Assembly plants and the integrators who equip them need a six-axis collaborative arm with a screwdriver and screw feeder, bought from a catalogue as one bench station. It takes screws from the plant's bowl feeder, puts a stripe of liquid thread locker on each, and tightens them beside people. Some screws go in at up to 45° from upright. Setters teach points by pulling the tool by hand, with up to 150 N. If power fails the arm must hold its load, and one axis at a time must be releasable to free a person.

The maker has a machine shop, an assembly hall and a test room. It can call on foundries, forges, sheet-metal, moulding, extrusion, plating and electronics firms, and on the usual suppliers of drives and pneumatics.

| Need | Target or limit |
|---|---|
| Volume | 800 stations a year |
| Payload at the tool flange, besides the screwdriver | 7 kg |
| Reach, shoulder axis to flange | 819 mm |
| Speed of each axis | 180°/s |
| Repeatability | ±0.05 mm |
| Arm mass, without tool | 25 kg at most |
| Bench area for everything fixed to it | 1,300 x 750 mm |
| Screws | M6x30 pan head, ISO 14583, size 30 recess |
| Tightening; run-down | 10 N m; 400 rpm |
| Screws waiting | 40 or more |
| Turn of the flange | ±360° with compact tools, ±110° with the screwdriver |
| Arm enclosure | IP54 |
| Supply | 48 V DC, 350 W mean; air at 6 bar |

Interfaces: four M8 bolts on a 132 mm circle in the bench; tool flange to ISO 9409-1-50-4-M6; bowl track ending about 400 mm above the bench, adjustable, with the screws hanging by their heads.

# The design

**What the arm must carry**

1. **The level arm sets the loads.** At full reach the payload alone asks 7 x 9.81 x 0.819 = 56 N m of the shoulder (J2). With the links and the 2.7 kg screwdriver I estimate 132 N m, still to be tested. At the first wrist axis (J4) the payload asks 7 x 9.81 x 0.156 = 10.7 N m and the screwdriver at most 2.7 x 9.81 x 0.196 = 5.2 N m. With the wrist's own weight that stays under about 20 N m.

2. **Six turning axes.** A four-axis SCARA is simpler and stiffer, but can't tilt for the side screws. The links are 360 and 303.5 mm. The wrist adds √(113.5² + 107²) = 156 mm, which makes 819 mm.

**Six joints from two modules**

3. **Strain wave gears, 100:1.** A planetary gear with 1 arcminute of backlash would let the flange wander 0.24 mm at full reach, so it loses. At 180°/s the motor turns 3,000 rpm. J1 to J3 share a size 25 gear and a 530 W motor. J4 to J6 share a size 17 gear, rated 31 N m, and a 140 W motor.

4. **J2 works above its gear's rating.** The size 25 gear is rated 87 N m, bears 133 on average and 204 at peak; the motor can hold 136. The estimated 132 N m is too near 133 and 136 to count as within them, and it shortens gear life. A size 32 ring is about 110 mm across against 85. Scaled by (110/85)³, the 2.1 kg of bought internals would gain 2.5 kg, taking the arm to 24.5 kg before its larger housing. As drawn, size 25 stays, with a shorter life at full load and reach. J2 must get a size 32 gear, rated for the tested load with the payload's centre out from the flange; its brake can stay, but its motor only if that load keeps under 136 N m and its peak torque is enough to accelerate it. The gear's 1.3 kg then gains 1.5 kg, and the housing, now a third size, has to be worked out to stay within 25 kg.

5. **One crossed roller bearing carries each output.** The large one is chosen for 260 N m of tilt, about twice the level-arm moment. Eight M5 screws on a 66 mm circle hold the output: at 10 kN each and a friction of 0.15 they carry 8 x 10,000 x 0.15 x 0.033 = 396 N m.

6. **The housing doesn't centre the gear.** A spacer has both seats bored in one chucking and puts the gear's rigid ring on the bearing's axis; the ring then centres the stator support. Each pilot has 0.01 mm of play. Dowels stand in radial slots, so they set only the angle. The whole drive goes into the housing as one cartridge.

7. **Wires run through the joints.** An outside hose pack would catch on people and fixtures. Hollow shafts with 13 and 9 mm bores pass bundles of 5.4 and 4.5 mm. Each joint has a drive board, so only power, CAN and safety lines go along the arm. The loose PTFE wires twist with the joints and are wear parts. The section through J5 is the tightest: I estimate that it bears hardly more than its full turn.

**Links a person can lean against**

8. **Radial screws join the links.** Flange bolts outside the 118 mm housing would add some 16 mm of snagging rim. Here a spigot enters a socket, and ten countersunk M4 screws draw the faces together under a rubber band. The peak 204 N m is 3.85 kN at 53 mm radius, about 350 N for each screw and the dowel. Wrist joints have eight M3 screws.

9. **Cast tubes.** The upper arm is 85 mm across with a 4.5 mm wall. At 132 N m its stress is about 6 MPa, so casting and stiffness set the wall.

**A long screwdriver on a short wrist**

10. **It stands beside the flange.** From bit to cable boot it is 678 mm long. Hung below the flange, it would put J4 some 780 mm above the shoulder at the pickup point, where the two links reach 663.5. A 15 mm plate carries it 82 mm to one side, 19.5 mm clear of J6's housing. It meets J5's housing at 131°, so J6 is held to ±130°. Passing outside that housing would take an offset of about 200 mm.

11. **Torque is measured at the reaction.** A 200 W servo and 25:1 gearbox give 3 N m lasting, 12 N m peak and 500 rpm. At 200 W, 12 N m is available only up to about 160 rpm, which suits the last part of tightening. The gearbox stands 0.3 mm clear of the coupling, so its reaction passes through the transducer. J6's gear, rated 31 N m, bears the 12. Two 4 mm cross pins carry the drive; in the 12 mm spindle each shear face takes 1,000 N, or 80 MPa.

12. **A hand pulls on the handle.** At the handle's top, 150 N puts 23 N m on the coupling's thread relief, 34 mm outside and 31.6 inside: 24 MPa.

**One screw at a time, wetted and upright**

13. **A rail at 20°.** Its slope of 0.36 exceeds the friction I expect on PTFE-sealed anodising; a trial with the real screws must confirm it. Fifty screws at 12 mm take 600 of its 860 mm. A guard 0.43 mm above the heads stops them tipping. The floor ends level, so the last screw hangs plumb.

14. **Two opposed blades release the screws.** One opens as the other closes, on a 10 mm air stroke, so a single cylinder does both jobs.

15. **A nest lifts the screw.** Its cone holds the tip while the bit finds the recess, and takes the bit's push off the rail. The bit gives 6 mm against a spring, and a ring magnet carries the screw away.

16. **The dispenser moves, not the screw.** It goes 10 mm down for the stripe and 6 mm up to park in a groove of the rail. Its cylinder has a 100 mm stroke, of which a stop pin and the end cover leave 16.

**Holding still without power**

17. **A brake on every joint's motor.** Through 100:1, 2 N m holds 200 N m at the large joints and 0.4 N m holds 40 at the wrist. Brakes and gate drivers share a separate 24 V safety rail. The cabinet can feed it without the 48 V, to open one brake at a time. That takes 1.1 A for the logic, 0.12 for the gate drivers and 0.25 for the brake, about 1.5 A. Without mains there would be no release, so each station needs a 24 V battery unit for the cabinet, not in the model yet, good for 5 A over half an hour; the other 3.5 A are for the cabinet's controller. It feeds the brakes only while the cabinet's hold-to-run key is held, so that they still close when power fails. An axis sinks under its load once its brake is open, so one person must bear the arm before another holds the key: for J2 at full reach that takes 132 / 0.819 = 161 N at the flange.

**Making 800 a year**

- Housings, base and links: A356, cast, then bored or turned at the joints. Sand cores form the rooms inside housings and links; the base needs none. At 2,400 housings of each size, milling from solid would waste metal and time.
- Caps: PC-ABS, injection moulded, with 1° draft.
- Gear spacers, supports and brake plates: turned 6061. Output flanges: turned 7075.
- Rotor shafts: 42CrMo4; hollow shafts: 420 stainless. Both have hardened, ground seal lands.
- Screwdriver body sleeves: turned aluminium; the gear case starts as a fluted extrusion.
- Feeder: laser-cut, sawn, milled and turned pieces.
- Bought: gears with bearings, motors, brakes, encoder discs, seals, air cylinders, dispensing valve, servo, gearbox, transducer and the cabinet's battery unit.

**Assembly and service**

1. Build the motor side. Apart from it, screw bearing, spacer and rigid ring together over the round cup.
2. Turn the cam in by the free rotor tail; an even drag over a full turn shows a centred mesh. Then fit brake and motor encoder disc.
3. Slide the cartridge into its housing. Add seal, output flange, board and output disc.
4. Join modules and links from the base outward; thread, plug and tie each wire section.
5. Close the caps, then fit plate and screwdriver. Fix the feeder to the bench and lead hoses and sensor cables down through it.
6. For service, boards and encoder discs come out from under the caps; some wire sections also need the base cover, the tool flange or a link taken off. The bit sleeve unscrews to change the bit.

**Check against the brief**

- Volume, 800 a year: the processes suit 2,400 housings of each size, but the shop and test hours for each station have to be worked out.
- Payload, 7 kg: missed as a lasting load at full reach, where J2 is asked about 132 N m against 87 rated. Even with the payload's centre at the flange, that estimate is too near the gear's permitted average of 133 to count as within it. J2 needs the size 32 gear. With the screwdriver on, its plate covers the flange and has no holes for the payload; the plate must get them.
- Reach: met, 819 mm.
- Speed, 180°/s: met, at 3,000 motor rpm, but not proven for J2 under full load at full reach. There the load takes 132 of the 136 N m that its motor can hold, and the motor's short-time peak isn't given, so the peak torque it needs at speed must be worked out and the motor chosen by it. Beside people the arm runs slower.
- Repeatability: to be tested. One encoder count is 0.01 mm at full reach.
- Arm mass: 22 kg as drawn, but J2's larger gear makes it 23.5 kg before its housing; whether the whole keeps under 25 kg is still to be checked.
- Bench area: met, about 1,140 x 670 mm.
- Screws and interfaces: met; the rail's entry is 404 mm high.
- Tightening and run-down: met, 12 N m and 500 rpm, not together.
- Screws waiting: met, 50.
- Flange turn: met, ±360° and ±130°; wire life to be tested.
- Side screws at 45°: met, as J5 tilts the screwdriver and turns ±360°.
- Hand pull: to be tested. The coupling's thinnest wall sees 24 MPa, but the three M3 screws between it and the gear case, and the arm's yielding and contact forces, aren't proven. At full reach 150 N down at the flange adds 123 N m to J2's 132, which is over its gear's 204 peak: the larger gear must bear those 255 N m, or the drive must yield first.
- Work beside people: missed. At full reach 180°/s is 2.6 m/s, so beside people the controller holds every point of arm and tool to 250 mm/s, which lengthens the cycle. That limit must be watched by a safety-rated circuit, and a safety-rated stop must end the arm's push on contact. Two independent channels for speed and joint torque have to be worked out for them, and both limits set from measured forces and from the pressure under the screw's tip.
- Holding without power: met, 200 N m of braking against about 132 at J2.
- Single release: met while the cabinet has power. After a power failure it's open until the battery unit is added, which is to give 5 A for half an hour where the arm's logic and one brake take 1.5 A. There is no release by hand, so with a flat battery and no mains there is none at all; the cabinet must watch the charge and keep the arm from starting when it is low.
- Supply: 48 V and 6 bar met, but the cabinet must also give 24 V for logic and brakes; 350 W mean to be tested.
- IP54: to be tested.

The model that follows still has J2's small gear, no battery unit, no safety-rated watch on the speed and no safety-rated stop on contact. The station can't be released for work beside people until the last two are in and tested, and the release from the battery is tested too. The gear holds up its release for lasting work with 7 kg at full reach.

design.py (build123d, millimetres) builds the pieces and their assembly, and ends with product, the parts list, where each made piece names the folder of its shop programs. Its other words: bodies: what moves as one, the first standing still; joins: how the copies of a body hold; joints: a tree, each at 0 in the pose drawn; stops: copies that meet at the end of a range; couples: gears, screws, belts and cables; springs: their two ends; order: each copy with the way it comes from, and how far; show: about six seconds of the product at work; stands: false if it is held, hung or bolted down; mounted: what a wall, door or bench holds; yearly: how many are made in a year; spec: the ratings, loads, sizes and flows of such a product; drives: what moves each axis; tools: tool points with their payload; unit: two parts of one bought reducer or screw; harnesses: wires and cables with their ends, holds and runs, cut to length. Part 1 of 4:

FILE: design.py
"""Six-axis collaborative arm (7 kg, 819 mm from J2 to the flange) with a straight screwdriver, at its screw feeder."""

import math
from collections import defaultdict
from dataclasses import dataclass
from types import SimpleNamespace as Sizes

from build123d import *


# ---------------------------------------------------------------- Axes and pose
SHOULDER_Z, UPPER_ARM, FOREARM, WRIST_SIDE, FLANGE_REACH = 120, 360, 303.5, 115, 107
ANGLE = {"J1": 15.5, "J2": 89, "J3": -93, "J4": 94, "J5": 90, "J6": -15.5}
LIMITS = {"J1": (-360, 360), "J2": (-85, 265), "J3": (-175, 175), "J4": (-85, 265), "J5": (-360, 360), "J6": (-360, 360)}
TOOL_ARC = (-130, 130)  # J6 and its wires turn 360 each way, but the screwdriver meets J5's housing at 131; the joint lists what is free with it on
RATIO, JOINT_SPEED, PAYLOAD = 100, 180, 7

# ---------------------------------------------------------------- Fits and standard parts
PLAY, SEAT, BOND, PILOT = 0.04, 0.01, 0.03, 0.01  # slip fit, bearing seat, retaining compound, the gear's pilots (bored H6)
PIN_GRIP = 0.02  # an m6 pin that is struck in every cycle sits in a hole reamed so much under size (P7)
LEAD_IN, EDGE, GAP = 0.5, 0.3, 0.5
PITCH = {2: 0.4, 2.5: 0.45, 3: 0.5, 4: 0.7, 5: 0.8, 6: 1, 8: 1.25, 16: 1.5}
CLEAR = {2: 2.4, 2.5: 2.9, 3: 3.4, 4: 4.5, 5: 5.5, 6: 6.6, 8: 9}
HEAD = {2: (3.8, 1.5), 2.5: (4.5, 2), 3: (5.5, 2.5), 4: (7, 3), 5: (8.5, 4), 6: (10, 5)}  # ISO 4762: head, key
SINK, SUNK = 2.24, 0.3  # ISO 10642: head over thread; how far it lies under the face
POINT = 0.3  # a 118 degree point's length over the drill's diameter
BEARINGS = {"6706": (30, 37, 4), "6805": (25, 37, 7), "6803": (17, 26, 5), "6704": (20, 27, 4), "6701": (12, 18, 4), "6801": (12, 21, 5)}

# ---------------------------------------------------------------- Joint modules
# A module's z runs from the housing's output face to the cap; its side stub points along +x.
LARGE = Sizes(
    name="Large", d=118, belly=123, rear_d=119, length=130, stub_z=70.5, stub=63, neck=12, cap_h=19.5, cap_r=12,
    wall=4, cap_wall=2.5, neck_d=115, socket_d=106, throat_d=101, rim_m=4, rim_n=10, rim_l=10, slip=0.06,  # walls and coupling
    lip=6, mouth_d=98, mouth_l=8, cord=1.5, ledge_d=86, ledge_t=10,  # cap seat and gear ledge
    seal=(100, 110, 4), skirt_d=92, pocket_d=92, web=7.5, out_m=5, out_n=8, out_pcd=66, out_l=16, pin=4,  # output flange
    gear=25, spline_d=85, spline_t=10, spline_boss=67, spline_pcd=75, spline_m=4, spline_n=12, spline_screw=20, head_room=7.5,  # the gear's rigid ring
    gear_l=46, cup_d=63.4, cup_hub=40, cam_t=10, cam_web=5, keepers=(16, 30),  # its cup and cam; screws from bearing to spacer and to support
    gear_d=107, race_d=78, roller_d=86, roller_z=11, roller_l=20, gear_m=5, gear_n=8, gear_pcd=96, gear_screw=50,  # crossed rollers for 260 Nm of tilt
    nose_d=32, hub_d=45, hub_t=5, hub_pcd=38, hub_screw=10, rotor_seat=28, snap_d=24.2, tail_d=24, flats=22.5, disc_seat=21,  # rotor shaft
    tube_d=17, tube_bore=13, inner_seal=(17, 23, 3), front="6706", rear="6805", inner="6803",  # hollow shaft and bearings
    nut_m=16, nut_p=0.75, nut_af=19, tube_flats=15,  # seat and nut of the output's encoder disc
    support_d=85, support_t=5, support_end=92.5, plate_z=98, plate_pcd=78, plate_screw=12, m=3, notch=8, window=52,  # support and plate
    stator_d=70, stator_bore=42, stack_z=61.5, stack=25, turns=4,  # motor
    brake_d=64, brake_t=14, brake_pcd=57, brake_screw=20, disc_d=34.5, reader="iC-MU150",  # brake and encoders
    pillar_af=5.5, board_d=96, board_flat=38, pass_y=12, bundle=5.4,  # board and bus
    cap_pcd=105, cap_start=0, cap_screw=16,
    sockets={"J1": (240, 29, 11), "J2": (0, 29, -10), "J3": (120, 38, 0), "J4": (240, 41, -6), "J5": (240, 29, -9)},
    rated=87, peak=204, motor="70x25 48 V 530 W 1.7 Nm", amps=10,  # both torques are the gear's; it bears 133 on average, and the motor gives 136
    brake="2 Nm", strands=2, leads=(80, 60), bows=(40, 34),
    grams=Sizes(outer=330, inner=660, spline=165, cup=55, cam=105, stator=385, rotor=132, brake=250, lining=35, disc=14, out_disc=7, nut=2, screw=1.4),
)
WRIST = Sizes(
    name="Wrist", d=79, belly=81, rear_d=79, length=110, stub_z=62, stub=42, neck=9, cap_h=13, cap_r=7.5,
    wall=3.2, cap_wall=2, neck_d=77, socket_d=70, throat_d=66, rim_m=3, rim_n=8, rim_l=8, slip=0.05,
    lip=4.5, mouth_d=69.5, mouth_l=7, cord=1, ledge_d=61, ledge_t=7,
    seal=(67, 75, 4), skirt_d=62, pocket_d=59, web=5.5, out_m=4, out_n=8, out_pcd=42, out_l=12, pin=3,
    gear=17, spline_d=60, spline_t=8, spline_boss=48, spline_pcd=54, spline_m=3, spline_n=8, spline_screw=16, head_room=5.8,
    gear_l=37, cup_d=44, cup_hub=27, cam_t=8, cam_web=3.5, keepers=(12, 25),
    gear_d=73, race_d=52, roller_d=60, roller_z=9, roller_l=16, gear_m=3, gear_n=8, gear_pcd=67, gear_screw=40,
    nose_d=21, hub_d=32, hub_t=5, hub_pcd=26, hub_screw=8, rotor_seat=18.5, snap_d=16.4, tail_d=16.5, flats=15.5, disc_seat=15,
    tube_d=12, tube_bore=9, inner_seal=(12, 16, 3), front="6704", rear="6803", inner="6701",
    nut_m=11, nut_p=0.5, nut_af=14, tube_flats=10.4,
    support_d=60, support_t=4, support_end=70.5, plate_z=74, plate_pcd=55, plate_screw=8, m=2.5, notch=7, window=38,
    stator_d=50, stator_bore=30, stack_z=51.5, stack=14, turns=3,
    brake_d=46, brake_t=11, brake_pcd=41, brake_screw=16, disc_d=30, reader="iC-MU",
    pillar_af=4, board_d=68, board_flat=28, pass_y=7, bundle=4.5, cap_pcd=55, cap_start=60, cap_screw=8,
    sockets={"J1": (240, 22.5, 8), "J2": (0, 21.5, -8), "J3": (120, 27, -1), "J4": (240, 20, -5), "J5": (0, 22, 15.5)},
    rated=31, peak=70, motor="50x14 48 V 140 W 0.45 Nm", amps=2.7,  # both torques are the gear's
    brake="0.4 Nm", strands=1, leads=(70, 50), bows=(34, 27),
    grams=Sizes(outer=142, inner=230, spline=70, cup=22, cam=48, stator=115, rotor=42, brake=100, lining=12, disc=10, out_disc=6, nut=1, screw=0.6),
)
# leads: of motor and brake; bows: of the bus, from sockets J1 and J2 to their ties.
# Sockets lie beside the cable bridge: the side in degrees, out from the axis, along that side.
# J1 bus to the axis, J2 bus to the stub, J3 motor, J4 brake; J5 the wrists' fused branch (large), button and light ring (wrist).
BOARD_T, BOARD_PIN, LEAD_HOLE = 1.6, 2, 4
READ_GAP, READ_IN, DISC_T, DISC_H, DISC_SCREW = 1.5, 3.75, 1, 5, (2.5, 3)  # each disc runs 0.5 from its reader; the motor's is gauged from the board's posts
DISC_HUB, DISC_NUT = 2.5, 2  # the output's disc lies between a shoulder and a nut
BOSS_H, KEEPER_M, KEEPER_ANGLES = 2.5, 3, (67.5, 157.5)  # pilots of bearing and rigid ring; screws that keep the cartridge together
SNAP_T, SNAP_W, COLLAR_L, WAVE_H = 1.2, 1.75, 3.6, 0.8  # snap ring and its collar; wave spring as fitted
PILLAR_H, PILLAR_STUD, BRIDGE_T, BRIDGE_W = 8, 6, 1.52, 4  # cable bridge
TAB_H, TAB_W, TIE_Z, TIE_NOTCH = 9, 7, 5.8, (1.5, 3)  # a 2.5 mm tie lies in a notch on each edge of its tabs
LINER_WALL, LINER_T, LINER_L, GROMMET_BORE = 0.5, 1, 5, 3  # end bushes
MOTOR_LEADS, BRAKE_LEADS, PILLAR_START, BRAKE_START, BOARD_PINS, KEY_ANGLE = 150, 210, 60, 0, (70, 290), 335  # degrees from the stub
PIN_FLOAT = 1  # a clocking dowel's room along the radius
DRAW = 0.15  # a coupling's countersinks lie so much nearer the socket's floor than its threads
for j in (LARGE, WRIST):
    j.reach = j.stub + j.neck + GAP  # from this axis to the next module's output face
    j.spigot = j.neck + GAP
    j.spigot_d = j.socket_d - j.slip
    j.journal_d = j.tube_d - SEAT  # g5: the hollow shaft slides in its bearing
    j.key_z = j.neck - j.pin
    j.pin_angle = 180 / j.gear_n  # the housing's dowel stands between two gear screws, the spacer's opposite
    j.band_bore = j.neck_d - (1.2 if j is LARGE else 0.8)  # stretched on
    j.ledge_z = j.gear_l + j.support_t
    j.hub_z = j.gear_l - GAP
    j.spline_z = j.hub_z - j.spline_t
    j.nose_z = j.hub_z - BEARINGS[j.inner][2] - 1
    j.land_end = j.hub_z + j.inner_seal[2] + 1
    j.front_z = j.hub_z + j.hub_t + GAP
    j.wave_z = j.front_z + BEARINGS[j.front][2]
    j.rear_z = j.plate_z - BEARINGS[j.rear][2]
    j.tail_z = j.plate_z + COLLAR_L
    j.brake_end = j.plate_z + j.brake_t
    j.disc_z = j.brake_end + DISC_H + GAP
    j.board_z = j.disc_z + READ_GAP
    j.board_top = j.board_z + BOARD_T
    j.tube_step = j.board_top + READ_GAP
    j.tube_top = j.tube_step + DISC_HUB + DISC_NUT + GAP
    j.thread_z = j.tube_step + DISC_HUB - 1.5 * j.nut_p
    j.bridge_z = j.board_top + PILLAR_H
    j.end = j.length + j.lip
    j.lip_d = j.rear_d - 2 * j.cap_wall - 0.5
    j.groove_d = j.rear_d - 2 * j.cap_wall - 1.6 * j.cord - 0.1
    j.groove_z = j.length + j.lip / 2
    j.sill = j.ledge_z + j.ledge_t + 4

# ---------------------------------------------------------------- Base, links, tool flange
BASE_D, BASE_RIM, BASE_PCD = 158, 8, 132
BASE_PIN, SPOT_D, SPOT_Z = 8, 16.5, 7  # dowels to the bench; seats for ISO 7089 M8 washers
BASE_H = SHOULDER_Z - LARGE.stub_z - LARGE.spigot
SCALLOP_R, SCALLOP_W, SCALLOP_FLARE = 59, 28, 30
BLOCK_W, BLOCK_H, BLOCK_R = 42, 30, 82
COVER_D, COVER_T, COVER_PCD, COVER_SEAT = 120, 2.28, 111, 2.5
COVER_RING, COVER_CORD, COVER_GLAND = 102, 1.5, 1.2  # O-ring inside the cover's screws
INLET_Z, INLET_D, INLET_SQUARE, INLET_PITCH, INLET_T, INLET_DEEP = 15, 20, 25, 19.8, 2.5, 12  # M23 flange socket
INLET_PINS = [*((6, 40 * k) for k in range(9)), *((2.2, 120 * k) for k in range(3))]  # radius and angle
EARTH_R, EARTH_Z, MOUNT_L, MOUNT_T = 44, 14, 16, 2  # lugs for the earth screw and the tie mount
ARM_D, ARM_BELL, PANEL_L, PANEL_W, PANEL_DEEP = 85, 30, 130, 22, 1
ARM_WALL, FORE_WALL = 4.5, 3.5
CLIP_RISE, CLIP_PITCH, CLIP_W, CLIP_BACK = 6, 120, 8, 35  # cable clips
ARM_HALF = UPPER_ARM / 2 - LARGE.stub
FORE_D, FORE_FLARE = 65, 12
FORE_SIDE = WRIST_SIDE - WRIST.reach - WRIST.stub_z  # the forearm's axis beside J1
FORE_Y = FORE_SIDE - LARGE.stub  # the elbow socket's floor beside that axis
FORE_END = FOREARM - WRIST.stub
# Sections of the elbow bend between its two ends: a point inside the bend, and one outside.
BEND = [((58.5, -55), (-55, -35)), ((59, -48), (-40, -7)), ((62, -41), (-14, 15)), ((68, -36), (18, 28)), ((77, -33), (54, 32))]
BEND_END = 90
FLANGE_Z = WRIST.stub_z - FLANGE_REACH
ISO_D, ISO_H, ISO_PCD, ISO_RECESS, ISO_M = 63, 6, 50, 31.5, 6  # ISO 9409-1-50-4-M6
IO_FLOOR, IO_D, IO_PCD, IO_PILLAR = -30, 60, 52, 5
IO_SOCKETS = {"J1": (0, 0), "J2": (-2, -14)}
PORT_Z, PORT_ANGLE, PORT_D, PORT_FACE = -17, 270, 8, 37  # M8 tool socket
BUTTON_CAP_H, RING_D, RING_BORE, RING_T, BUTTON_D, BUTTON_HEAD, BUTTON_ROOF = 24, 46, 34, 1.2, 19, 22, 2.5
RING_R = (RING_D + RING_BORE) / 4

# ---------------------------------------------------------------- Screwdriver: z = 0 on top of the tool plate
DRIVER_OFFSET, PLATE_W, PLATE_T = 82, 66, 15
SLEEVE_M, SLEEVE_P, SLEEVE_L, SLEEVE_BORE, RELIEF = 36, 1.5, 12, 34.4, 3  # M36x1.5
NOSE = [(43, -60), (32, -96), (30, -144)]
NOSE_END, NOSE_BORE = NOSE[-1][1], 19
COLLAR_D, COLLAR_H = 46, 15
NOSE_TOP = COLLAR_H + SLEEVE_L
CASE_D, CASE_TOP, FLUTES, FLUTE_W, FLUTE_DEEP = 44, 148, 12, 3, 1
COUPLING_D, COUPLING_STEP, COUPLING_TOP = 42, 172, 189
BUMPER_D, BUMPER_H, MARK_CORD, STRETCH = 49, 9, 4.5, 0.8
HANDLE_D, HANDLE_HEAD, HANDLE_FLARE, HANDLE_TOP = 39, 48, (300, 324), 344
DIMPLE_D, DIMPLE_ANGLE = 5, 205  # half way up the handle's flare
END_D, END_TOP, PLUG_TOP = 34, 356, 441
OUTLET_D, OUTLET_L = 20, 10  # M20x1 socket
UNIT_D, GEARBOX_Z, DOG_PCD, DOG_D = 32, 66, 26.5, 3  # transducer and gearbox
CASE_BORE, CASE_STEP, MOTOR_BORE, WIRE_R = 37, 50, 31.6, 15.5  # the transducer's cable has room all round gearbox and motor
OVAL, OVAL_BOSS, OVAL_Z, OVAL_ANGLE, OVAL_SEAT = (50, 12, 4), (26, 7, 2), 245, -45, 1
FLOOR_Z, FLOOR_T = CASE_TOP - 24, 8  # the coupling's spigot ends in the motor's floor
GEARBOX_TOP = FLOOR_Z - EDGE  # it stands clear, so that all of its reaction goes through the transducer
SERVO_D, SERVO_L, SERVO_Z, SERVO_PCD, SERVO_PILOT, SERVO_SHAFT, SERVO_FLATS, DRIVER_RATIO = 28, 140, FLOOR_Z + FLOOR_T, 21, 12, 6, 4.5, 25
SPINDLE_D, SPINDLE_WAIST, SPINDLE_FLATS, SPINDLE_TOP, SPINDLE_END = 12, 14, 9, NOSE_TOP + 14, NOSE_END - 13
CHUCK_D, CHUCK_NUT, CHUCK_STEP, CHUCK_END = 22, 28, -171, -195
CHUCK_GROOVE = (27, -187, -185.5)  # root, from, to
HOLDER_D, HOLDER_END, BIT_AF, BIT_L = 15, -219, 6.35, 25  # ISO 1173 C6.3 bit
FLOAT, HOLDER_TOP, CROSS_PIN, BIT_DEEP, MAGNET = 6, -177, 4, 7, (6, 3)
BIT_SHANK, PICKUP, PICKUP_GAP = 16, (9, 6, 5), 0.3  # the bit's hexagon; the ring magnet, and its air over a screw's head
HOLDER_COLLAR, HOLDER_M, HOLDER_P, HOLDER_THREAD, HOLDER_NOSE = -205, 12, 1, (-207, -212), 10.6  # M12x1 for the bit sleeve
TIP_D, TIP_CONE, TIP_BORE = 11, (-220, -222), 7.5  # bit sleeve; its tip is as thick as the magnet needs all along
PIN_SLOT = (FLOAT + CROSS_PIN + PLAY, CROSS_PIN + 0.2)  # wide enough to move in hardening
TOP_PIN_Z, SLIDE_PIN_Z = NOSE_END - 7, HOLDER_TOP - 5

# ---------------------------------------------------------------- Feeder: origin on the bench under the bit
WORK_M, WORK_L, WORK_HEAD, WORK_HEAD_H, WORK_COUNT, QUEUE_START = 6, 30, 12, 4.6, 50, 127
WORK_POINT, RECESS_DEEP, STAR_D, STAR_ROOT, STAR_FLUTE = 0.6, 2.2, 5.5, 4, 1.2  # ISO 14583
RAIL_SLOPE, RAIL_L, RAIL_W, RAIL_H, RAIL_FLOOR, RAIL_CHANNEL, RAIL_SLOT = 20, 860, 22, 9.53, 4.5, 13, 6.4
RAIL_STOP, PAD_CORNER = 1.7, 1.6  # the slot's end stops a plumb shank under the bit
SHELTER_W, SHELTER_Z = 4.2, 1.5  # the needle parks in this groove, and the wet stripe rises through it
GUARD_T, GUARD_START, SIGHT_W = 1.52, 22, 5  # it lies 0.43 over the heads, so that they can't tip
GUARD_BAYS, GUARD_PITCH, GUARD_TIE, WALL_Y = 5, 161, 8, (RAIL_W + RAIL_CHANNEL) / 4  # its ties hold the rail's halves apart
GATE_T, GATE_Z, GATE_TOP, GATE_Y, GATE_BAR, GATE_STROKE = 4.76, 97, 141, 32, 6, 10
GATE_TIP, GATE_SIDE, GATE_ROD_Z = 4, 5.7, 129
BLADE_T, BLADE_L, BLADE_BEVEL = 2, 12, 15  # in a closed-up queue the pointed blade clears one shank by 1.5 and the next by 1.3
YOKE, YOKE_HOLES = (28, 64, 7.94), (20, 48)
CROSS_W, CROSS_L, CROSS_Y, CROSS_ROD, SWITCH_PITCH = 26, 156, 57, 8, 9
GATE_POST, GATE_POST_Y, EYE_D, EYE_Z, EYE_BACK = (25, 16), 202, 12, 90, 20  # its sensor looks at the shank under the bit
RAIL_POST_D, RAIL_POST_AT, FORK_W, FORK_DEEP = 25, RAIL_L - 24, 10, 40  # the shanks pass through its fork
STAY_T, STAY_W, STAY_H, STAY_Y, STAY_PITCH = 5, 12.7, 13.5, (CROSS_Y + 6, CROSS_Y + 18), 7
LIFT_D, LIFT_H, LIFT_ROD, LIFT_STROKE, NEST_D, NEST_H = 42, 50, 10, 10, 22, 24
NEST_BORE, NEST_FUNNEL, NEST_CONE, NEST_WELL, STUD_L = 7, 2, 20, (5, 6), 16
NEST_TAPER = 2 * math.tan(math.radians(NEST_CONE))
NEST_CUP = NEST_FUNNEL + (NEST_BORE - WORK_M) / NEST_TAPER + WORK_POINT
STAND_X, FOOT_D, FOOT_H, STAND_W, STAND_T, STAND_BACK, STAND_TOP, STAND_EYE, STAND_FRONT = -137, 100, 14, 82, 10, 48, 201, 31, 14
FOOT_PCD, FOOT_BOLTS, STAND_SCREWS = 52, 66, (-14, 28)
GUIDE_D, GUIDE_AT, BUSH_D, AIR_AT, AIR_D, AIR_L, AIR_ROD = 16, (-3, 33), 18, (-29, 33), 22, 174, 6
VALVE_Z, VALVE_D, AIR_FLANGE, AIR_SCREWS = 99, 24, (24, 28, 3), (18, 22)
AIR_FLATS, LIFT_WIPER = 20.5, (18, 1.5)  # spanner flats on the slide cylinder's covers; the recess round the lifter's rod
VALVE_STROKE, VALVE_PARK, AIR_STROKE, AIR_HEAD, STOP_D = 10, 6, 100, 47, 6  # down on to a stop pin; up to the cylinder's end
CARRIAGE_X, CARRIAGE_Y, CARRIAGE_Z, SLIDER_W, SLIDER_TOP = (-46, 39), (18, 28), (VALVE_Z - 20, VALVE_Z + 20), 27, 133
ROD_LUG_X, ROD_NUT = (AIR_AT[0] - 6, AIR_AT[0] + 7), (10, 3)
CLAMP_X, CLAMP_T, CLAMP_PITCH, CLAMP_SLIT = (-40, 33), 12.7, 32, 2


# ================================================================ Sketches and holes
def half_section(points, plane=Plane.XZ):
    """Half the section of a round piece, from corners (diameter, z); a third size is a chamfer, or a radius if negative."""
    with BuildSketch(plane) as section:
        with BuildLine():
            Polyline([(p[0] / 2, p[1]) for p in points], close=True)
        make_face()
        for d, z, size in (p for p in points if len(p) == 3):
            corner = section.vertices().sort_by_distance((d / 2, z, 0))[0]
            if size > 0:
                chamfer(corner, size)
            else:
                fillet(corner, -size)
    return section.sketch


def ring_section(bore, d, z0, z1):
    return half_section([(bore, z0), (d, z0), (d, z1), (bore, z1)])


def around(r, angle, z=0):
    return (r * math.cos(math.radians(angle)), r * math.sin(math.radians(angle)), z)


def facing(at, out):
    return Plane(at, z_dir=out).location


def bolt_circle(pcd, count, z, start=0, up=1):
    return [facing(around(pcd / 2, start + 360 * k / count, z), (0, 0, up)) for k in range(count)]


def radial_row(d, count, z, start=None):
    angles = [(180 / count if start is None else start) + 360 * k / count for k in range(count)]
    return [facing(around(d / 2, a, z), around(1, a)) for a in angles]


@dataclass
class Holes:
    """Like holes. Each place lies in a mouth, with its z out of the metal."""

    name: str
    places: list
    d: float
    depth: float
    thread: float = 0  # tapped so deep
    sink: float = 0  # countersunk to this diameter
    counter: tuple = ()  # counterbore: diameter, depth
    ream: float = 0  # reamed so deep
    fine: float = 0  # the pitch, where it isn't the usual one

    @property
    def pitch(self):
        return self.fine or PITCH[self.d]

    @property
    def drill(self):
        if self.ream:
            return round(self.d - (0.2 if self.d < 13 else 0.5), 1)
        return round(self.d - (self.pitch if self.thread else 0), 2)

    def cutter(self):
        with BuildPart() as tool:
            revolve(half_section([(0, 0), (self.drill, 0), (self.drill, -self.depth), (0, -self.depth - POINT * self.drill)]), Axis.Z)
            if self.thread or self.ream:
                revolve(ring_section(0, self.d, -(self.thread or self.ream), 0), Axis.Z)
            if self.sink:
                revolve(half_section([(0, 0), (self.sink, 0), (0, -self.sink / 2)]), Axis.Z)
            if self.counter:
                revolve(ring_section(0, self.counter[0], -self.counter[1], 0), Axis.Z)
        return tool.part


def tapped(name, places, m, deep, fine=0):
    return Holes(name, places, m, deep + 3 * (fine or PITCH[m]), thread=deep, fine=fine)


def tapped_through(name, places, m, wall):
    return Holes(name, places, m, wall + 3.8 * PITCH[m], thread=wall + 2.2 * PITCH[m])


def countersunk(name, places, m, wall):
    return Holes(name, places, CLEAR[m], wall + GAP, sink=SINK * m + 2 * SUNK)


def dowelled(name, places, d, deep):
    return Holes(name, places, d, deep + 1, ream=deep)


def reamed(name, places, d, deep):
    """A dowel hole from the drill jig, which reams down to the drill's point."""
    return Holes(name, places, d, deep, ream=deep)


def drill(*patterns):
    """Takes the holes out of the piece being built."""
    for holes in patterns:
        cutter = holes.cutter()
        with Locations(*holes.places):
            add(cutter, mode=Mode.SUBTRACT)


def thread(male, d, start, end, pitch=None):
    return {"male": male, "d": d, "pitch": pitch or PITCH[d], "from": list(start), "to": list(end)}


def axial_thread(male, d, z0, z1, pitch=None):
    return thread(male, d, (0, 0, z0), (0, 0, z1), pitch)


def threads_of(patterns):
    return [thread(False, h.d, p.position, (p * Pos(0, 0, -h.thread)).position, h.pitch) for h in patterns if h.thread for p in h.places]


UP = (Align.CENTER, Align.CENTER, Align.MIN)
FLIP = Rot(180, 0, 0)


# ================================================================ The coupling between links
# A spigot stops on a socket's floor (z = 0), clocked by a dowel in the neck's keyway. Countersunk screws go through the neck;
# their cones bear on the side away from the floor, and so draw the faces together. A band hides them.
def neck_outline(j):
    return [(j.neck_d, 0), (j.neck_d, j.neck, EDGE), (j.socket_d, j.neck, LEAD_IN), (j.socket_d, 0)]


def neck_holes(j, floor):
    return countersunk("coupling screws", [floor * p for p in radial_row(j.neck_d, j.rim_n, j.neck / 2 - DRAW)], j.rim_m, (j.neck_d - j.socket_d) / 2)


def keyway(j, floor):
    with BuildSketch(Plane(floor).offset(j.key_z - j.pin / 2 - GAP)) as slot:
        with Locations(((j.neck_d + j.socket_d) / 4, 0)):
            SlotCenterToCenter(2 * j.pin, j.pin + 2 * SEAT)
    return slot.sketch


def key_hole(j, floor):
    return reamed("coupling dowel", [floor * p for p in radial_row(j.socket_d, 1, j.key_z, 0)], j.pin, j.pin)


def spigot_holes(j, floor, bore):
    return tapped_through("coupling threads", [floor * p for p in radial_row(j.socket_d, j.rim_n, j.neck / 2)], j.rim_m, (j.socket_d - bore) / 2)


def stub_floor(j):
    return Pos(j.stub, 0, j.stub_z) * Rot(0, 90, 0)


def output_floor(j):
    return Pos(0, 0, -j.spigot)


# ================================================================ Made pieces of a joint module
def gear_bore(j):
    """The housing's bored seats, from the output face to behind the ledge."""
    seal_z, pilot_z = GAP + j.seal[2], j.roller_z
    return [(j.seal[1], 0, LEAD_IN), (j.seal[1], seal_z), (j.gear_d + 0.6, seal_z), (j.gear_d + 0.6, pilot_z - 1), (j.gear_d, pilot_z),
            (j.gear_d, j.ledge_z), (j.ledge_d, j.ledge_z, LEAD_IN), (j.ledge_d, j.ledge_z + j.ledge_t)]


def motor_room(j):
    """The housing's cored room between ledge and mouth."""
    return [(j.belly - 2 * j.wall, j.sill - 2.5, -1.5), (j.belly - 2 * j.wall - 0.4, j.plate_z, -20), (j.rear_d - 2 * j.wall + 0.6, j.end - j.mouth_l - 5, -3)]


def barrel_section(j):
    with BuildSketch(Plane.XZ.rotated((0, 0, 180))) as section:
        with BuildLine():
            ThreePointArc((j.d / 2, 0), (j.belly / 2, j.stub_z), (j.rear_d / 2, j.length))
            Polyline((j.rear_d / 2, j.length), (0, j.length), (0, 0), (j.d / 2, 0))
        make_face()
    return section.sketch


def window_sketch(j):
    """The cable way from the stub into the motor room."""
    with BuildSketch(Plane.YZ) as window:
        with Locations((0, j.stub_z)):
            Circle(j.throat_d / 2 - 1)
        with Locations((0, j.sill)):
            Rectangle(j.d, j.d, align=(Align.CENTER, Align.MAX), mode=Mode.SUBTRACT)
        fillet(window.vertices().group_by(Axis.Y)[0], 4)
    return window.sketch


def housing_holes(j):
    holes = [
        neck_holes(j, stub_floor(j)),
        tapped_through("gear threads", bolt_circle(j.gear_pcd, j.gear_n, j.ledge_z, up=-1), j.gear_m, j.ledge_t + 1),
        reamed("gear dowel", bolt_circle(j.gear_pcd, 1, j.ledge_z, j.pin_angle, up=-1), j.pin, j.pin + 1.5),
    ]
    if j is LARGE:
        holes.append(tapped_through("cap threads", bolt_circle(j.cap_pcd, 3, j.end), j.m, j.mouth_l + 3.5))
    return holes


def housing(j):
    groove = 0.7 * j.cord
    with BuildPart() as piece:
        stub = [(j.throat_d, -j.stub), (j.d, -j.stub), (j.d, 0), *neck_outline(j), (j.throat_d, 0)]
        revolve(stub_floor(j) * half_section(stub), Axis((0, 0, j.stub_z), (1, 0, 0)))
        revolve(barrel_section(j), Axis.Z)
        lip = [(j.lip_d, j.length), (j.lip_d, j.groove_z - groove), (j.groove_d, j.groove_z - groove), (j.groove_d, j.groove_z + groove),
               (j.lip_d, j.groove_z + groove), (j.lip_d, j.end, LEAD_IN)]
        revolve(half_section([(0, j.length), *lip, (0, j.end)]), Axis.Z)
        room = [(0, 0), (j.seal[1] + 2 * LEAD_IN, 0), (j.seal[1], LEAD_IN), *gear_bore(j)[1:], *motor_room(j),
                (j.mouth_d, j.end - j.mouth_l), (j.mouth_d, j.end), (0, j.end)]
        revolve(Rot(0, 0, 180) * half_section(room), Axis.Z, mode=Mode.SUBTRACT)
        extrude(window_sketch(j), j.stub, dir=(1, 0, 0), mode=Mode.SUBTRACT)
        extrude(keyway(j, stub_floor(j)), j.neck, mode=Mode.SUBTRACT)
        drill(*housing_holes(j))
    return piece.part


def cap_sizes(j, height):
    """Where a cap's bosses stand, where its screws bear, and its top."""
    foot = j.end if j is LARGE else j.bridge_z + BRIDGE_T + PILLAR_H
    return foot, foot + (8 if j is LARGE else 2), j.length + height


def cap_section(j, height, wall=0, roof=0):
    draft = 2 * height * math.tan(math.radians(1))
    top, d = j.length + height - roof, j.rear_d - 2 * wall
    return Rot(0, 0, 30) * half_section([(0, j.length), (d, j.length), (d - draft, top, wall - j.cap_r), (0, top)])


def cap_room(j, height, roof):
    foot, _, top = cap_sizes(j, height)
    boss = HEAD[j.m][0] / 2 + 0.25 + 0.8 * j.cap_wall
    with BuildPart() as room:
        revolve(cap_section(j, height, j.cap_wall, roof), Axis.Z)
        with Locations(*bolt_circle(j.cap_pcd, 3, foot, j.cap_start)):
            Cone(boss, boss + 0.4, top - foot, align=UP, mode=Mode.SUBTRACT)
    return room.part


def cap_wells(j, height):
    foot, seat, top = cap_sizes(j, height)
    well, hole = HEAD[j.m][0] + 0.5, CLEAR[j.m]
    with BuildPart() as one:
        revolve(half_section([(0, foot), (hole, foot), (hole + 0.15, seat), (well, seat), (well + 0.5, top + 1), (0, top + 1)]), Axis.Z)
    return [p * one.part for p in bolt_circle(j.cap_pcd, 3, 0, j.cap_start)]


def cap(j, height, roof):
    with BuildPart() as piece:
        revolve(cap_section(j, height), Axis.Z)
        add(cap_room(j, height, roof), mode=Mode.SUBTRACT)
        add(cap_wells(j, height), mode=Mode.SUBTRACT)
    return piece.part


def band(j):
    with BuildPart() as piece:
        revolve(ring_section(j.band_bore, j.d, 0, j.neck), Axis.Z)
        if j is LARGE:  # a seam line runs round its middle
            revolve(half_section([(j.d - 2 * EDGE, j.neck / 2), (j.d, j.neck / 2 - EDGE), (j.d, j.neck / 2 + EDGE)]), Axis.Z, mode=Mode.SUBTRACT)
    return piece.part


def output_flange_holes(j):
    return [
        spigot_holes(j, output_floor(j), j.pocket_d),
        key_hole(j, output_floor(j)),
        Holes("bearing screws", bolt_circle(j.out_pcd, j.out_n, 0), CLEAR[j.out_m], j.web + GAP),
    ]


def dowel_slot(pin, pcd, z, angle):
    """Its pilot alone centres a piece; the dowel clocks it by the flanks of this radial slot."""
    with BuildSketch(Plane.XY.offset(z)) as slot:
        with PolarLocations(pcd / 2, 1, angle):
            SlotCenterToCenter(PIN_FLOAT, pin + 2 * SEAT)
    return slot.sketch


def output_flange_slot(j):
    return dowel_slot(j.pin, j.out_pcd, -j.web - GAP, 180 / j.out_n)


def output_flange(j):
    top, spigot_d, tube_seat = j.seal[2] + 1.5, j.spigot_d, j.journal_d + BOND
    with BuildPart() as piece:
        revolve(half_section([
            (j.tube_bore, -j.web, LEAD_IN), (j.pocket_d, -j.web, -1), (j.pocket_d, -j.spigot, EDGE), (spigot_d, -j.spigot, LEAD_IN), (spigot_d, -GAP, EDGE),
            (j.seal[0], -GAP), (j.seal[0], top, LEAD_IN), (j.skirt_d, top, EDGE), (j.skirt_d, 2), (j.race_d, 2, LEAD_IN), (j.race_d, 0),
            (tube_seat, 0, EDGE), (tube_seat, 1.5 - j.web), (j.tube_bore, 1.5 - j.web)]), Axis.Z)
        extrude(output_flange_slot(j), j.web + 2 * GAP, mode=Mode.SUBTRACT)
        drill(*output_flange_holes(j))
    return piece.part


def shaft_flats(across, d, z, length):
    """Takes two flats off the shaft being built, from z up."""
    with Locations((0, across / 2 + 2, z), (0, -across / 2 - 2, z)):
        Box(d, 4, length, align=UP, mode=Mode.SUBTRACT)


def hollow_shaft(j):
    """It floats in its bearing, and is relieved behind the seal land. Its shoulder sets the encoder disc's gap, and two flats clock it."""
    start, d, relief = 1.5 - j.web, j.journal_d, j.tube_d - PLAY
    with BuildPart() as piece:
        revolve(half_section([(j.tube_bore, start), (d, start, LEAD_IN), (d, j.land_end), (relief, j.land_end), (relief, j.tube_step, 0.1), (j.nut_m, j.tube_step),
                              (j.nut_m, j.tube_top, EDGE), (j.tube_bore, j.tube_top, 0.2)]), Axis.Z)
        shaft_flats(j.tube_flats, j.tube_d, j.tube_step, j.tube_top - j.tube_step)
    return piece.part


def notch_sketch(j, z):
    """The way out for the motor's leads."""
    with BuildSketch(Plane.XY.offset(z)) as notch:
        with PolarLocations(j.stator_d / 2 + 8.5, 1, MOTOR_LEADS):
            SlotOverall(20, j.notch)
    return notch.sketch


def spline_screws(j, z, up=1):
    return bolt_circle(j.spline_pcd, j.spline_n, z, 180 / j.spline_n, up)


def keeper_screws(j, z):
    """Two hold the bearing to the spacer, and two hold both to the stator support."""
    return [bolt_circle(j.gear_pcd, 2, z, angle, up=-1) for angle in KEEPER_ANGLES]


def spacer_pin(j, z):
    return bolt_circle(j.gear_pcd, 1, z, 180 + j.pin_angle)


def spacer_holes(j):
    thick, (short, long) = j.spline_z - j.roller_l, keeper_screws(j, j.roller_l)
    return [
        Holes("gear screws", bolt_circle(j.gear_pcd, j.gear_n, j.spline_z), CLEAR[j.gear_m], thick + GAP),
        tapped_through("ring threads", spline_screws(j, j.spline_z), j.spline_m, thick - BOSS_H - GAP),
        dowelled("support dowel", spacer_pin(j, j.spline_z), j.pin, 2 * j.pin),
        tapped("keeper threads", short, KEEPER_M, j.roller_z + j.keepers[0] - j.roller_l + 1.2),
        Holes("keeper screws", long, CLEAR[KEEPER_M], thick + GAP),
    ]


def gear_spacer(j):
    """Centres the gear's rigid ring on the output bearing: both seats are bored in one pass. It stands clear of the housing."""
    d, floor = j.gear_d - 0.4, j.roller_l + BOSS_H + GAP
    with BuildPart() as piece:
        revolve(half_section([(j.roller_d, j.roller_l, EDGE), (d, j.roller_l, EDGE), (d, j.spline_z, EDGE), (j.spline_boss, j.spline_z, EDGE),
                              (j.spline_boss, floor, EDGE), (j.roller_d, floor)]), Axis.Z)
        drill(*spacer_holes(j))
    return piece.part


def support_holes(j):
    return [
        Holes("gear screws", bolt_circle(j.gear_pcd, j.gear_n, j.spline_z, up=-1), CLEAR[j.gear_m], j.ledge_z - j.spline_z + GAP),
        Holes("room for the ring's screws", spline_screws(j, j.gear_l, -1), j.head_room, j.spline_m),
        tapped("keeper threads", keeper_screws(j, j.spline_z)[1], KEEPER_M, j.roller_z + j.keepers[1] - j.spline_z + 1.2),
        tapped("plate threads", bolt_circle(j.plate_pcd, 3, j.support_end), j.m, 7.5),
    ]


def support_slots(j):
    """Both are cut from the skirt's face: a blind one for the spacer's dowel, and one right through for the housing's."""
    return [dowel_slot(j.pin, j.gear_pcd, j.spline_z + 2 * j.pin, 180 + j.pin_angle), dowel_slot(j.pin, j.gear_pcd, j.ledge_z + GAP, j.pin_angle)]


def stator_support(j):
    """Its skirt is centred by the gear's rigid ring and stands on the spacer. The rotor's front bearing floats in it."""
    seat, spring_end, ring_z = BEARINGS[j.front][1] + SEAT, j.wave_z + WAVE_H, j.gear_l - j.spline_t / 2
    seal_d, wall_z, flange_d = j.hub_d + 10, spring_end + 1.2, j.gear_d - j.slip
    with BuildPart() as piece:
        revolve(half_section([
            (seal_d, j.gear_l, LEAD_IN), (j.spline_d, j.gear_l), (j.spline_d, ring_z), (j.spline_d + 0.2, ring_z - 1), (j.spline_d + 0.2, j.spline_z, LEAD_IN),
            (flange_d, j.spline_z, EDGE), (flange_d, j.ledge_z, LEAD_IN), (j.support_d, j.ledge_z), (j.support_d, j.support_end, LEAD_IN),
            (j.stator_d, j.support_end, EDGE), (j.stator_d, j.stack_z), (j.stator_d - 1.5, j.stack_z), (j.stator_d - 1.5, wall_z), (seat - 3, wall_z),
            (seat - 3, spring_end), (seat, spring_end), (seat, j.front_z, EDGE), (j.hub_d + 3, j.front_z), (j.hub_d + 3, j.gear_l + 4),
            (seal_d, j.gear_l + 4)]), Axis.Z)
        extrude(notch_sketch(j, j.stack_z + j.stack), j.stack, mode=Mode.SUBTRACT)
        for slot in support_slots(j):
            extrude(slot, j.spline_z - j.ledge_z - 2 * GAP, mode=Mode.SUBTRACT)
        drill(*support_holes(j))
    return piece.part


def rotor_shaft_holes(j):
    return [tapped_through("cam threads", bolt_circle(j.hub_pcd, 4, j.hub_z, 45, up=-1), j.m, j.hub_t)]


def rotor_shaft(j, stock=0):
    """The rear bearing locates it both ways, between a shoulder and a snap ring. stock: on pilot, seal land and bearing seats, before grinding."""
    (_, pocket, deep), front, (_, seal_d, seal_l) = BEARINGS[j.inner], BEARINGS[j.front][0], j.inner_seal
    bore, end, nose_d, rotor_d, hub_end = j.tube_d + 1, j.disc_z - DISC_T, j.nose_d - 0.02 + stock, j.rotor_seat - PLAY, j.hub_z + j.hub_t
    land, front_seat, rear_seat = j.hub_d + stock, front + SEAT + stock, BEARINGS[j.rear][0] + SEAT + stock
    with BuildPart() as piece:
        revolve(half_section([
            (pocket + BOND, j.nose_z, EDGE), (nose_d, j.nose_z, EDGE), (nose_d, j.hub_z), (land, j.hub_z, EDGE + stock / 2), (land, hub_end, LEAD_IN + stock / 2),
            (front + 2, hub_end), (front + 2, j.front_z), (front_seat, j.front_z), (front_seat, j.wave_z), (front - 0.2, j.wave_z + 1),
            (front - 0.2, j.stack_z), (rotor_d, j.stack_z), (rotor_d, j.rear_z), (rear_seat, j.rear_z), (rear_seat, j.tail_z - EDGE), (j.tail_d - PLAY, j.tail_z),
            (j.tail_d - PLAY, j.brake_end), (j.disc_seat - PLAY, j.brake_end), (j.disc_seat - PLAY, end, EDGE), (bore, end), (bore, j.hub_z + seal_l),
            (seal_d, j.hub_z + seal_l), (seal_d, j.nose_z + deep, EDGE), (pocket + BOND, j.nose_z + deep)]), Axis.Z)
        revolve(ring_section(j.snap_d, rear_seat + 1, j.plate_z, j.plate_z + SNAP_T + PLAY), Axis.Z, mode=Mode.SUBTRACT)
        shaft_flats(j.flats, j.tail_d, j.tail_z + GAP, j.brake_t)  # they drive the brake disc
        drill(*rotor_shaft_holes(j))
    return piece.part


def board_pins(j, z):
    return [Pos(around(j.plate_pcd / 2, angle, z)) for angle in BOARD_PINS]


def brake_plate_holes(j):
    thick = j.plate_z - j.support_end
    return [
        Holes("plate screws", bolt_circle(j.plate_pcd, 3, j.support_end, up=-1), CLEAR[j.m], thick + GAP),
        tapped_through("brake threads", bolt_circle(j.brake_pcd, 3, j.support_end - 1.5, BRAKE_START, up=-1), j.m, thick + 1.5),
        tapped("pillar threads", bolt_circle(j.plate_pcd, 3, j.board_z, PILLAR_START), j.m, PILLAR_STUD),
        dowelled("board dowels", board_pins(j, j.board_z), BOARD_PIN, 2 * BOARD_PIN),
    ]


def brake_cup(j):
    seat, pilot_d, pilot_z, room = BEARINGS[j.rear][1] + SEAT, j.stator_d - 0.02, j.support_end - 1.5, j.brake_d + 2
    return half_section([
        (seat - 2.5, j.rear_z - 1.5), (seat + 4, j.rear_z - 1.5), (seat + 4, pilot_z), (pilot_d, pilot_z, EDGE), (pilot_d, j.support_end), (j.support_d, j.support_end, EDGE),
        (j.support_d, j.board_z, EDGE), (room, j.board_z, EDGE), (room, j.plate_z), (seat, j.plate_z, EDGE), (seat, j.rear_z), (seat - 2.5, j.rear_z)])


def brake_plate(j):
    """Three posts, faced with the bearing seat, locate the drive board and lead its heat to the housing."""
    with BuildPart() as piece:
        revolve(brake_cup(j), Axis.Z)
        with Locations((0, 0, j.plate_z)), PolarLocations(j.support_d / 2, 3):
            Box(j.support_d, j.window, j.board_z - j.plate_z, align=UP, mode=Mode.SUBTRACT)
        extrude(notch_sketch(j, j.plate_z), -j.stack, mode=Mode.SUBTRACT)
        drill(*brake_plate_holes(j))
    return piece.part


def drive_board(j):
    with BuildPart() as piece:
        with BuildSketch():
            Circle(j.board_d / 2)
            Circle(j.tube_d / 2 + 0.75, mode=Mode.SUBTRACT)
            with Locations((j.board_flat, 0)):  # the bus passes here
                Rectangle(j.board_d, j.board_d, align=(Align.MIN, Align.CENTER), mode=Mode.SUBTRACT)
            with Locations(*(around(j.board_d / 2, a) for a in (MOTOR_LEADS, BRAKE_LEADS))):
                Circle((j.board_d - j.support_d) / 2 + 2.5, mode=Mode.SUBTRACT)
            with PolarLocations(j.plate_pcd / 2, 3, PILLAR_START):
                Circle(j.m / 2 + 0.1, mode=Mode.SUBTRACT)
            with Locations(*board_pins(j, 0)):
                Circle((BOARD_PIN + PLAY) / 2, mode=Mode.SUBTRACT)
        extrude(amount=BOARD_T)
    return piece.part


def socket_place(j, ref):
    side, out, along = j.sockets[ref]
    return Rot(0, 0, side) * Pos(out, along)


def bridge_tabs(j):
    """Where each tab's bend begins, with x toward the bus that is tied to it: over the hollow shaft, and at the board's flat."""
    return [Pos(j.bundle / 2 + 2 * BRIDGE_T, 0) * Rot(0, 0, 180), Pos(j.board_flat + GAP - 2 * BRIDGE_T, j.pass_y)]


def bridge_plan(j, tab=0):
    """tab: what the flat has beyond the start of each bend."""
    side = j.plate_pcd / 4
    with BuildSketch() as plan:
        with PolarLocations(side, 3):
            SlotCenterToCenter(2 * math.sqrt(3) * side, BRIDGE_W, rotation=90)
        with PolarLocations(j.plate_pcd / 2, 3, PILLAR_START):
            Circle(BRIDGE_W)
            Circle(CLEAR[j.m] / 2, mode=Mode.SUBTRACT)
        for place in bridge_tabs(j):
            with Locations(place * Pos(tab, 0)):
                Rectangle(abs(place.position.X - side) + tab, TAB_W, align=(Align.MAX, Align.CENTER))
                if tab:
                    with Locations((TIE_Z - TAB_H, 0)), GridLocations(0, TAB_W, 1, 2):
                        Rectangle(TIE_NOTCH[1], 2 * TIE_NOTCH[0], mode=Mode.SUBTRACT)
    return plan.sketch


def cable_bridge(j):
    t = BRIDGE_T
    with BuildPart() as piece:
        extrude(bridge_plan(j), t)
        for place in bridge_tabs(j):
            with BuildSketch(Plane(place * Plane.XZ.location)):
                with Locations((0, 2 * t)):
                    Circle(2 * t)
                    Circle(t, mode=Mode.SUBTRACT)
                Rectangle(2 * t, 2 * t, align=(Align.MIN, Align.MIN), mode=Mode.INTERSECT)
                with Locations((t, 2 * t)):
                    Rectangle(t, TAB_H - 2 * t, align=(Align.MIN, Align.MIN))
            extrude(amount=TAB_W / 2, both=True)
            with Locations(place * Pos(1.5 * t, 0, TIE_Z)), GridLocations(0, TAB_W, 1, 2):
                Box(2 * t, 2 * TIE_NOTCH[0], TIE_NOTCH[1], mode=Mode.SUBTRACT)
    return piece.part


def make_large_housing():
    return housing(LARGE)


def make_wrist_housing():
    return housing(WRIST)


def make_large_cap():
    return cap(LARGE, LARGE.cap_h, LARGE.cap_wall)


def make_wrist_cap():
    return cap(WRIST, WRIST.cap_h, WRIST.cap_wall)


def button_cap_openings():
    """The light ring's groove, and the holes for its leads and for the button."""
    top = WRIST.length + BUTTON_CAP_H
    with BuildPart() as openings:
        revolve(ring_section(RING_BORE, RING_D, top - RING_T, top), Axis.Z)
        revolve(ring_section(0, BUTTON_D + 0.2, top - BUTTON_ROOF, top), Axis.Z)
        with Locations((RING_R, 0, top - BUTTON_ROOF)):
            Cylinder(LEAD_HOLE / 2, BUTTON_ROOF, align=UP)
    return openings.part


def make_button_cap():
    with BuildPart() as piece:
        add(cap(WRIST, BUTTON_CAP_H, BUTTON_ROOF))
        add(button_cap_openings(), mode=Mode.SUBTRACT)
    return piece.part


def make_large_band():
    return band(LARGE)


def make_wrist_band():
    return band(WRIST)


def make_large_output_flange():
    return output_flange(LARGE)


def make_wrist_output_flange():
    return output_flange(WRIST)


def make_large_hollow_shaft():
    return hollow_shaft(LARGE)


def make_wrist_hollow_shaft():
    return hollow_shaft(WRIST)


def make_large_gear_spacer():
    return gear_spacer(LARGE)


def make_wrist_gear_spacer():
    return gear_spacer(WRIST)


def make_large_stator_support():
    return stator_support(LARGE)


def make_wrist_stator_support():
    return stator_support(WRIST)


def make_large_rotor_shaft():
    return rotor_shaft(LARGE)


def make_wrist_rotor_shaft():
    return rotor_shaft(WRIST)


def make_large_brake_plate():
    return brake_plate(LARGE)


def make_wrist_brake_plate():
    return brake_plate(WRIST)


def make_large_drive_board():
    return drive_board(LARGE)


def make_wrist_drive_board():
    return drive_board(WRIST)


def make_large_cable_bridge():
    return cable_bridge(LARGE)


def make_wrist_cable_bridge():
    return cable_bridge(WRIST)


# ================================================================ Bought parts of a joint module
def raceway(j, play):
    middle = j.roller_z + 3
    return [(j.race_d + play, middle - 3), (j.race_d + play + 6, middle), (j.race_d + play, middle + 3)]


def roller_inner_holes(j):
    return [tapped("output threads", bolt_circle(j.out_pcd, j.out_n, 0, up=-1), j.out_m, 2 * j.out_m),
            dowelled("dowel", bolt_circle(j.out_pcd, 1, 0, 180 / j.out_n, up=-1), j.pin, 2.5 * j.pin)]


def make_roller_inner(j):
    with BuildPart() as piece:
        revolve(half_section([(j.tube_d + 2, 0), (j.race_d - 0.02, 0, LEAD_IN), *raceway(j, -0.02), (j.race_d - 0.02, j.roller_l), (j.tube_d + 2, j.roller_l)]), Axis.Z)
        drill(*roller_inner_holes(j))
    return piece.part

def make_roller_outer(j):
    d, boss, top, (short, long) = j.gear_d - PLAY, j.roller_d - PILOT, j.roller_l + BOSS_H, keeper_screws(j, j.roller_z)
    with BuildPart() as piece:
        revolve(half_section([(j.roller_d, 2.5, LEAD_IN), (j.race_d + PLAY, 2.5), *raceway(j, PLAY), (j.race_d + PLAY, top), (boss, top, EDGE), (boss, j.roller_l),
                              (d, j.roller_l, LEAD_IN), (d, j.roller_z), (j.roller_d, j.roller_z)]), Axis.Z)
        drill(Holes("screws", bolt_circle(j.gear_pcd, j.gear_n, j.roller_z, up=-1), CLEAR[j.gear_m], j.roller_l), Holes("keepers", short + long, CLEAR[KEEPER_M], j.roller_l))
    return piece.part


def make_circular_spline(j):
    face, bore, boss, d = j.spline_z - BOSS_H, j.cup_d + 0.2, j.spline_boss - PILOT, j.spline_d - PILOT
    with BuildPart() as piece:
        revolve(half_section([(bore, face, LEAD_IN), (boss, face, EDGE), (boss, j.spline_z), (d, j.spline_z), (d, j.hub_z, LEAD_IN), (bore, j.hub_z)]), Axis.Z)
        drill(Holes("screws", spline_screws(j, j.hub_z), CLEAR[j.spline_m], j.spline_t))
    return piece.part


def make_flexspline(j):
    floor = j.roller_l + 1
    with BuildPart() as piece:
        revolve(half_section([(j.tube_d + 2, j.roller_l), (j.cup_hub, j.roller_l), (j.cup_hub, floor), (j.cup_d, floor, -1.5), (j.cup_d, j.hub_z), (j.cup_d - 1.2, j.hub_z),
                              (j.cup_d - 1.2, floor + 0.6, -0.9), (j.cup_hub, floor + 0.6), (j.cup_hub, floor + 2), (j.tube_d + 2, floor + 2)]), Axis.Z)
    return piece.part


def make_wave_generator(j):
    d, web = j.cup_d - 1.3, j.hub_z - j.cam_web
    with BuildPart() as piece:
        revolve(half_section([(j.nose_d, web), (j.hub_d, web), (j.hub_d, j.hub_z - j.cam_t), (d, j.hub_z - j.cam_t, LEAD_IN), (d, j.hub_z), (j.nose_d, j.hub_z, LEAD_IN)]), Axis.Z)
        drill(Holes("screws", bolt_circle(j.hub_pcd, 4, j.hub_z, 45), CLEAR[j.m], j.cam_web))
    return piece.part


def make_stator(j):
    z0, z1, d, coil_d, coil_bore = j.stack_z, j.stack_z + j.stack, j.stator_d - BOND, j.stator_d - 4, j.stator_bore + 2
    with BuildPart() as piece:
        revolve(half_section([(j.stator_bore, z0), (coil_bore, z0), (coil_bore, z0 - j.turns, 1), (coil_d, z0 - j.turns, 1), (coil_d, z0), (d, z0, LEAD_IN), (d, z1),
                              (coil_d, z1), (coil_d, z1 + j.turns), (coil_bore, z1 + j.turns, 1), (coil_bore, z1), (j.stator_bore, z1)]), Axis.Z)
        with Locations((0, 0, z0)), PolarLocations(j.stator_bore / 2, 18):  # slot mouths
            Box(1.6, 1.5, j.stack, align=UP, mode=Mode.SUBTRACT)
    return piece.part


def make_rotor(j):
    d = j.stator_bore - 1
    with BuildPart() as piece:
        revolve(half_section([(j.rotor_seat, j.stack_z, EDGE), (d, j.stack_z), (d, j.stack_z + j.stack), (j.rotor_seat, j.stack_z + j.stack)]), Axis.Z)
        with Locations((0, 0, j.stack_z)), PolarLocations(d / 2, 16):  # gaps between the magnets
            Box(3, 0.8, j.stack, align=UP, mode=Mode.SUBTRACT)
    return piece.part


def make_brake(j):
    bore, slot_d, slot_z = BEARINGS[j.rear][1] - 2.5, j.brake_pcd - 5, j.brake_end - 3.5
    with BuildPart() as piece:
        revolve(half_section([(bore, j.plate_z), (j.brake_d, j.plate_z, EDGE), (j.brake_d, j.brake_end, EDGE), (bore, j.brake_end), (bore, slot_z + 2),
                              (slot_d, slot_z + 2), (slot_d, slot_z), (bore, slot_z)]), Axis.Z)
        drill(Holes("screws", bolt_circle(j.brake_pcd, 3, j.brake_end, BRAKE_START), CLEAR[j.m], j.brake_t))
    return piece.part


def make_brake_disc(j):
    with BuildPart() as piece:
        revolve(ring_section(0, BEARINGS[j.rear][0] + 2.8, j.tail_z, j.brake_end + EDGE), Axis.Z)
        revolve(ring_section(0, j.brake_pcd - 6, j.brake_end - 3.35, j.brake_end - 1.65), Axis.Z)
        extrude(double_d(j.tail_d, j.flats + 0.06, j.plate_z), j.brake_t + GAP, mode=Mode.SUBTRACT)
        revolve(ring_section(0, j.tail_d, j.tail_z, j.tail_z + 1), Axis.Z, mode=Mode.SUBTRACT)
    return piece.part


def double_d(d, flats, z):
    with BuildSketch(Plane.XY.offset(z)) as section:
        Circle(d / 2)
        Rectangle(d + 1, flats, mode=Mode.INTERSECT)
    return section.sketch


def disc_screw(j):
    """On the hub's rim, at the top of its set screw."""
    return radial_row(j.disc_seat - PLAY + 2 * DISC_SCREW[1], 1, (DISC_H + DISC_T) / 2, 0)


def disc_holes(j):
    return [Holes("set screw", disc_screw(j), DISC_SCREW[0], DISC_SCREW[1] + GAP, thread=DISC_SCREW[1] + GAP)]


def make_motor_disc(j):
    """Its tracks lie on z = 0, and its hub behind them."""
    seat, hub = j.disc_seat, j.disc_seat - PLAY + 2 * DISC_SCREW[1]
    with BuildPart() as piece:
        revolve(half_section([(seat, 0), (j.disc_d, 0), (j.disc_d, DISC_T), (hub, DISC_T), (hub, DISC_H), (seat, DISC_H, EDGE)], Plane.YZ), Axis.Z)
        drill(*disc_holes(j))
    return piece.part


def make_output_disc(j):
    """Its tracks lie on z = 0, in the face that stands on the hollow shaft's shoulder."""
    hub = j.nut_af + 1
    with BuildPart() as piece:
        revolve(half_section([(0, 0), (j.disc_d, 0), (j.disc_d, DISC_T), (hub, DISC_T), (hub, DISC_HUB), (0, DISC_HUB)]), Axis.Z)
        extrude(double_d(j.nut_m + 0.02, j.tube_flats + PLAY, 0), DISC_HUB, mode=Mode.SUBTRACT)
        chamfer(piece.faces().sort_by(Axis.Z)[0].inner_wires()[0].edges(), 0.2)
    return piece.part


def make_snap_ring(j):
    with BuildPart() as piece:
        revolve(ring_section(j.snap_d, j.snap_d + 2 * SNAP_W, 0, SNAP_T), Axis.Z, 340)
    return piece.part


def make_wave_spring(j):
    d = BEARINGS[j.front][1]
    with BuildPart() as piece:
        revolve(ring_section(d - 3.6, d - 0.4, 0, WAVE_H), Axis.Z)
    return piece.part


def make_end_bush(j):
    """Keeps the wires off the hollow shaft's rim."""
    d, bore, lip = j.tube_bore + PLAY, j.tube_bore - 2 * LINER_WALL, j.nut_m - 0.2
    with BuildPart() as piece:
        revolve(half_section([(bore, -LINER_L), (d, -LINER_L, EDGE), (d, 0), (lip, 0), (lip, LINER_T), (bore, LINER_T, -LINER_T)]), Axis.Z)
    return piece.part


def make_flange_grommet():
    d, lip = WRIST.tube_bore + PLAY, WRIST.tube_d - 0.2
    with BuildPart() as piece:
        revolve(half_section([(GROMMET_BORE, -LINER_L, 1), (d, -LINER_L, EDGE), (d, 0), (lip, 0), (lip, LINER_T), (GROMMET_BORE, LINER_T, 1)]), Axis.Z)
    return piece.part


# ================================================================ Standard parts
def make_lip_seal(bore, d, width):
    lip, case = min(1.5, (d - bore) / 4), min(2.5, (d - bore) / 3)
    with BuildPart() as piece:
        revolve(half_section([(bore + lip, 0), (d, 0), (d, width, LEAD_IN), (d - case, width), (d - case, 1.2), (bore + 2 * lip, 1.2), (bore + lip, width - 0.8),
                              (bore, width - 0.8), (bore, width - 1.6)]), Axis.Z)
    return piece.part


def make_o_ring(j):
    with BuildPart() as piece:
        Torus((j.groove_d + j.cord) / 2, j.cord / 2)
    return piece.part


def make_inner_ring(code):
    bore, d, width = BEARINGS[code]
    land = bore + 0.32 * (d - bore)
    with BuildPart() as piece:
        revolve(half_section([(bore, 0, EDGE), (land, 0), (land, width), (bore, width, EDGE)]), Axis.Z)
    return piece.part


def make_outer_ring(code):
    bore, d, width = BEARINGS[code]
    shield, land = bore + 0.32 * (d - bore) + 0.06, d - 0.32 * (d - bore)
    with BuildPart() as piece:
        revolve(half_section([(shield, EDGE), (land, EDGE), (land, 0), (d, 0, EDGE), (d, width, EDGE), (land, width), (land, width - EDGE), (shield, width - EDGE)]), Axis.Z)
    return piece.part


def hexagon(af, z):
    with BuildSketch(Plane.XY.offset(z)) as section:
        RegularPolygon(af / 2, 6, major_radius=False)
    return section.sketch


def make_cap_screw(m, length):
    head, key = HEAD[m]
    with BuildPart() as piece:
        revolve(half_section([(0, -length), (m, -length, 0.12 * m), (m, 0), (head, 0), (head, m, 0.1 * m), (0, m)]), Axis.Z)
        extrude(hexagon(key, m), -0.55 * m, mode=Mode.SUBTRACT)
    return piece.part


def make_flat_screw(m, length):
    with BuildPart() as piece:
        revolve(half_section([(0, -length), (m, -length, 0.1 * m), (m, (1 - SINK) * m / 2), (SINK * m, 0), (0, 0)]), Axis.Z)
        extrude(hexagon(m / 2 + 0.5, 0), -0.44 * m, mode=Mode.SUBTRACT)
    return piece.part


def make_set_screw(m, length):
    with BuildPart() as piece:
        revolve(half_section([(0, -length), (m, -length, 0.12 * m), (m, 0), (0, 0)]), Axis.Z)
        extrude(hexagon(m / 2, 0), -m / 2, mode=Mode.SUBTRACT)
    return piece.part
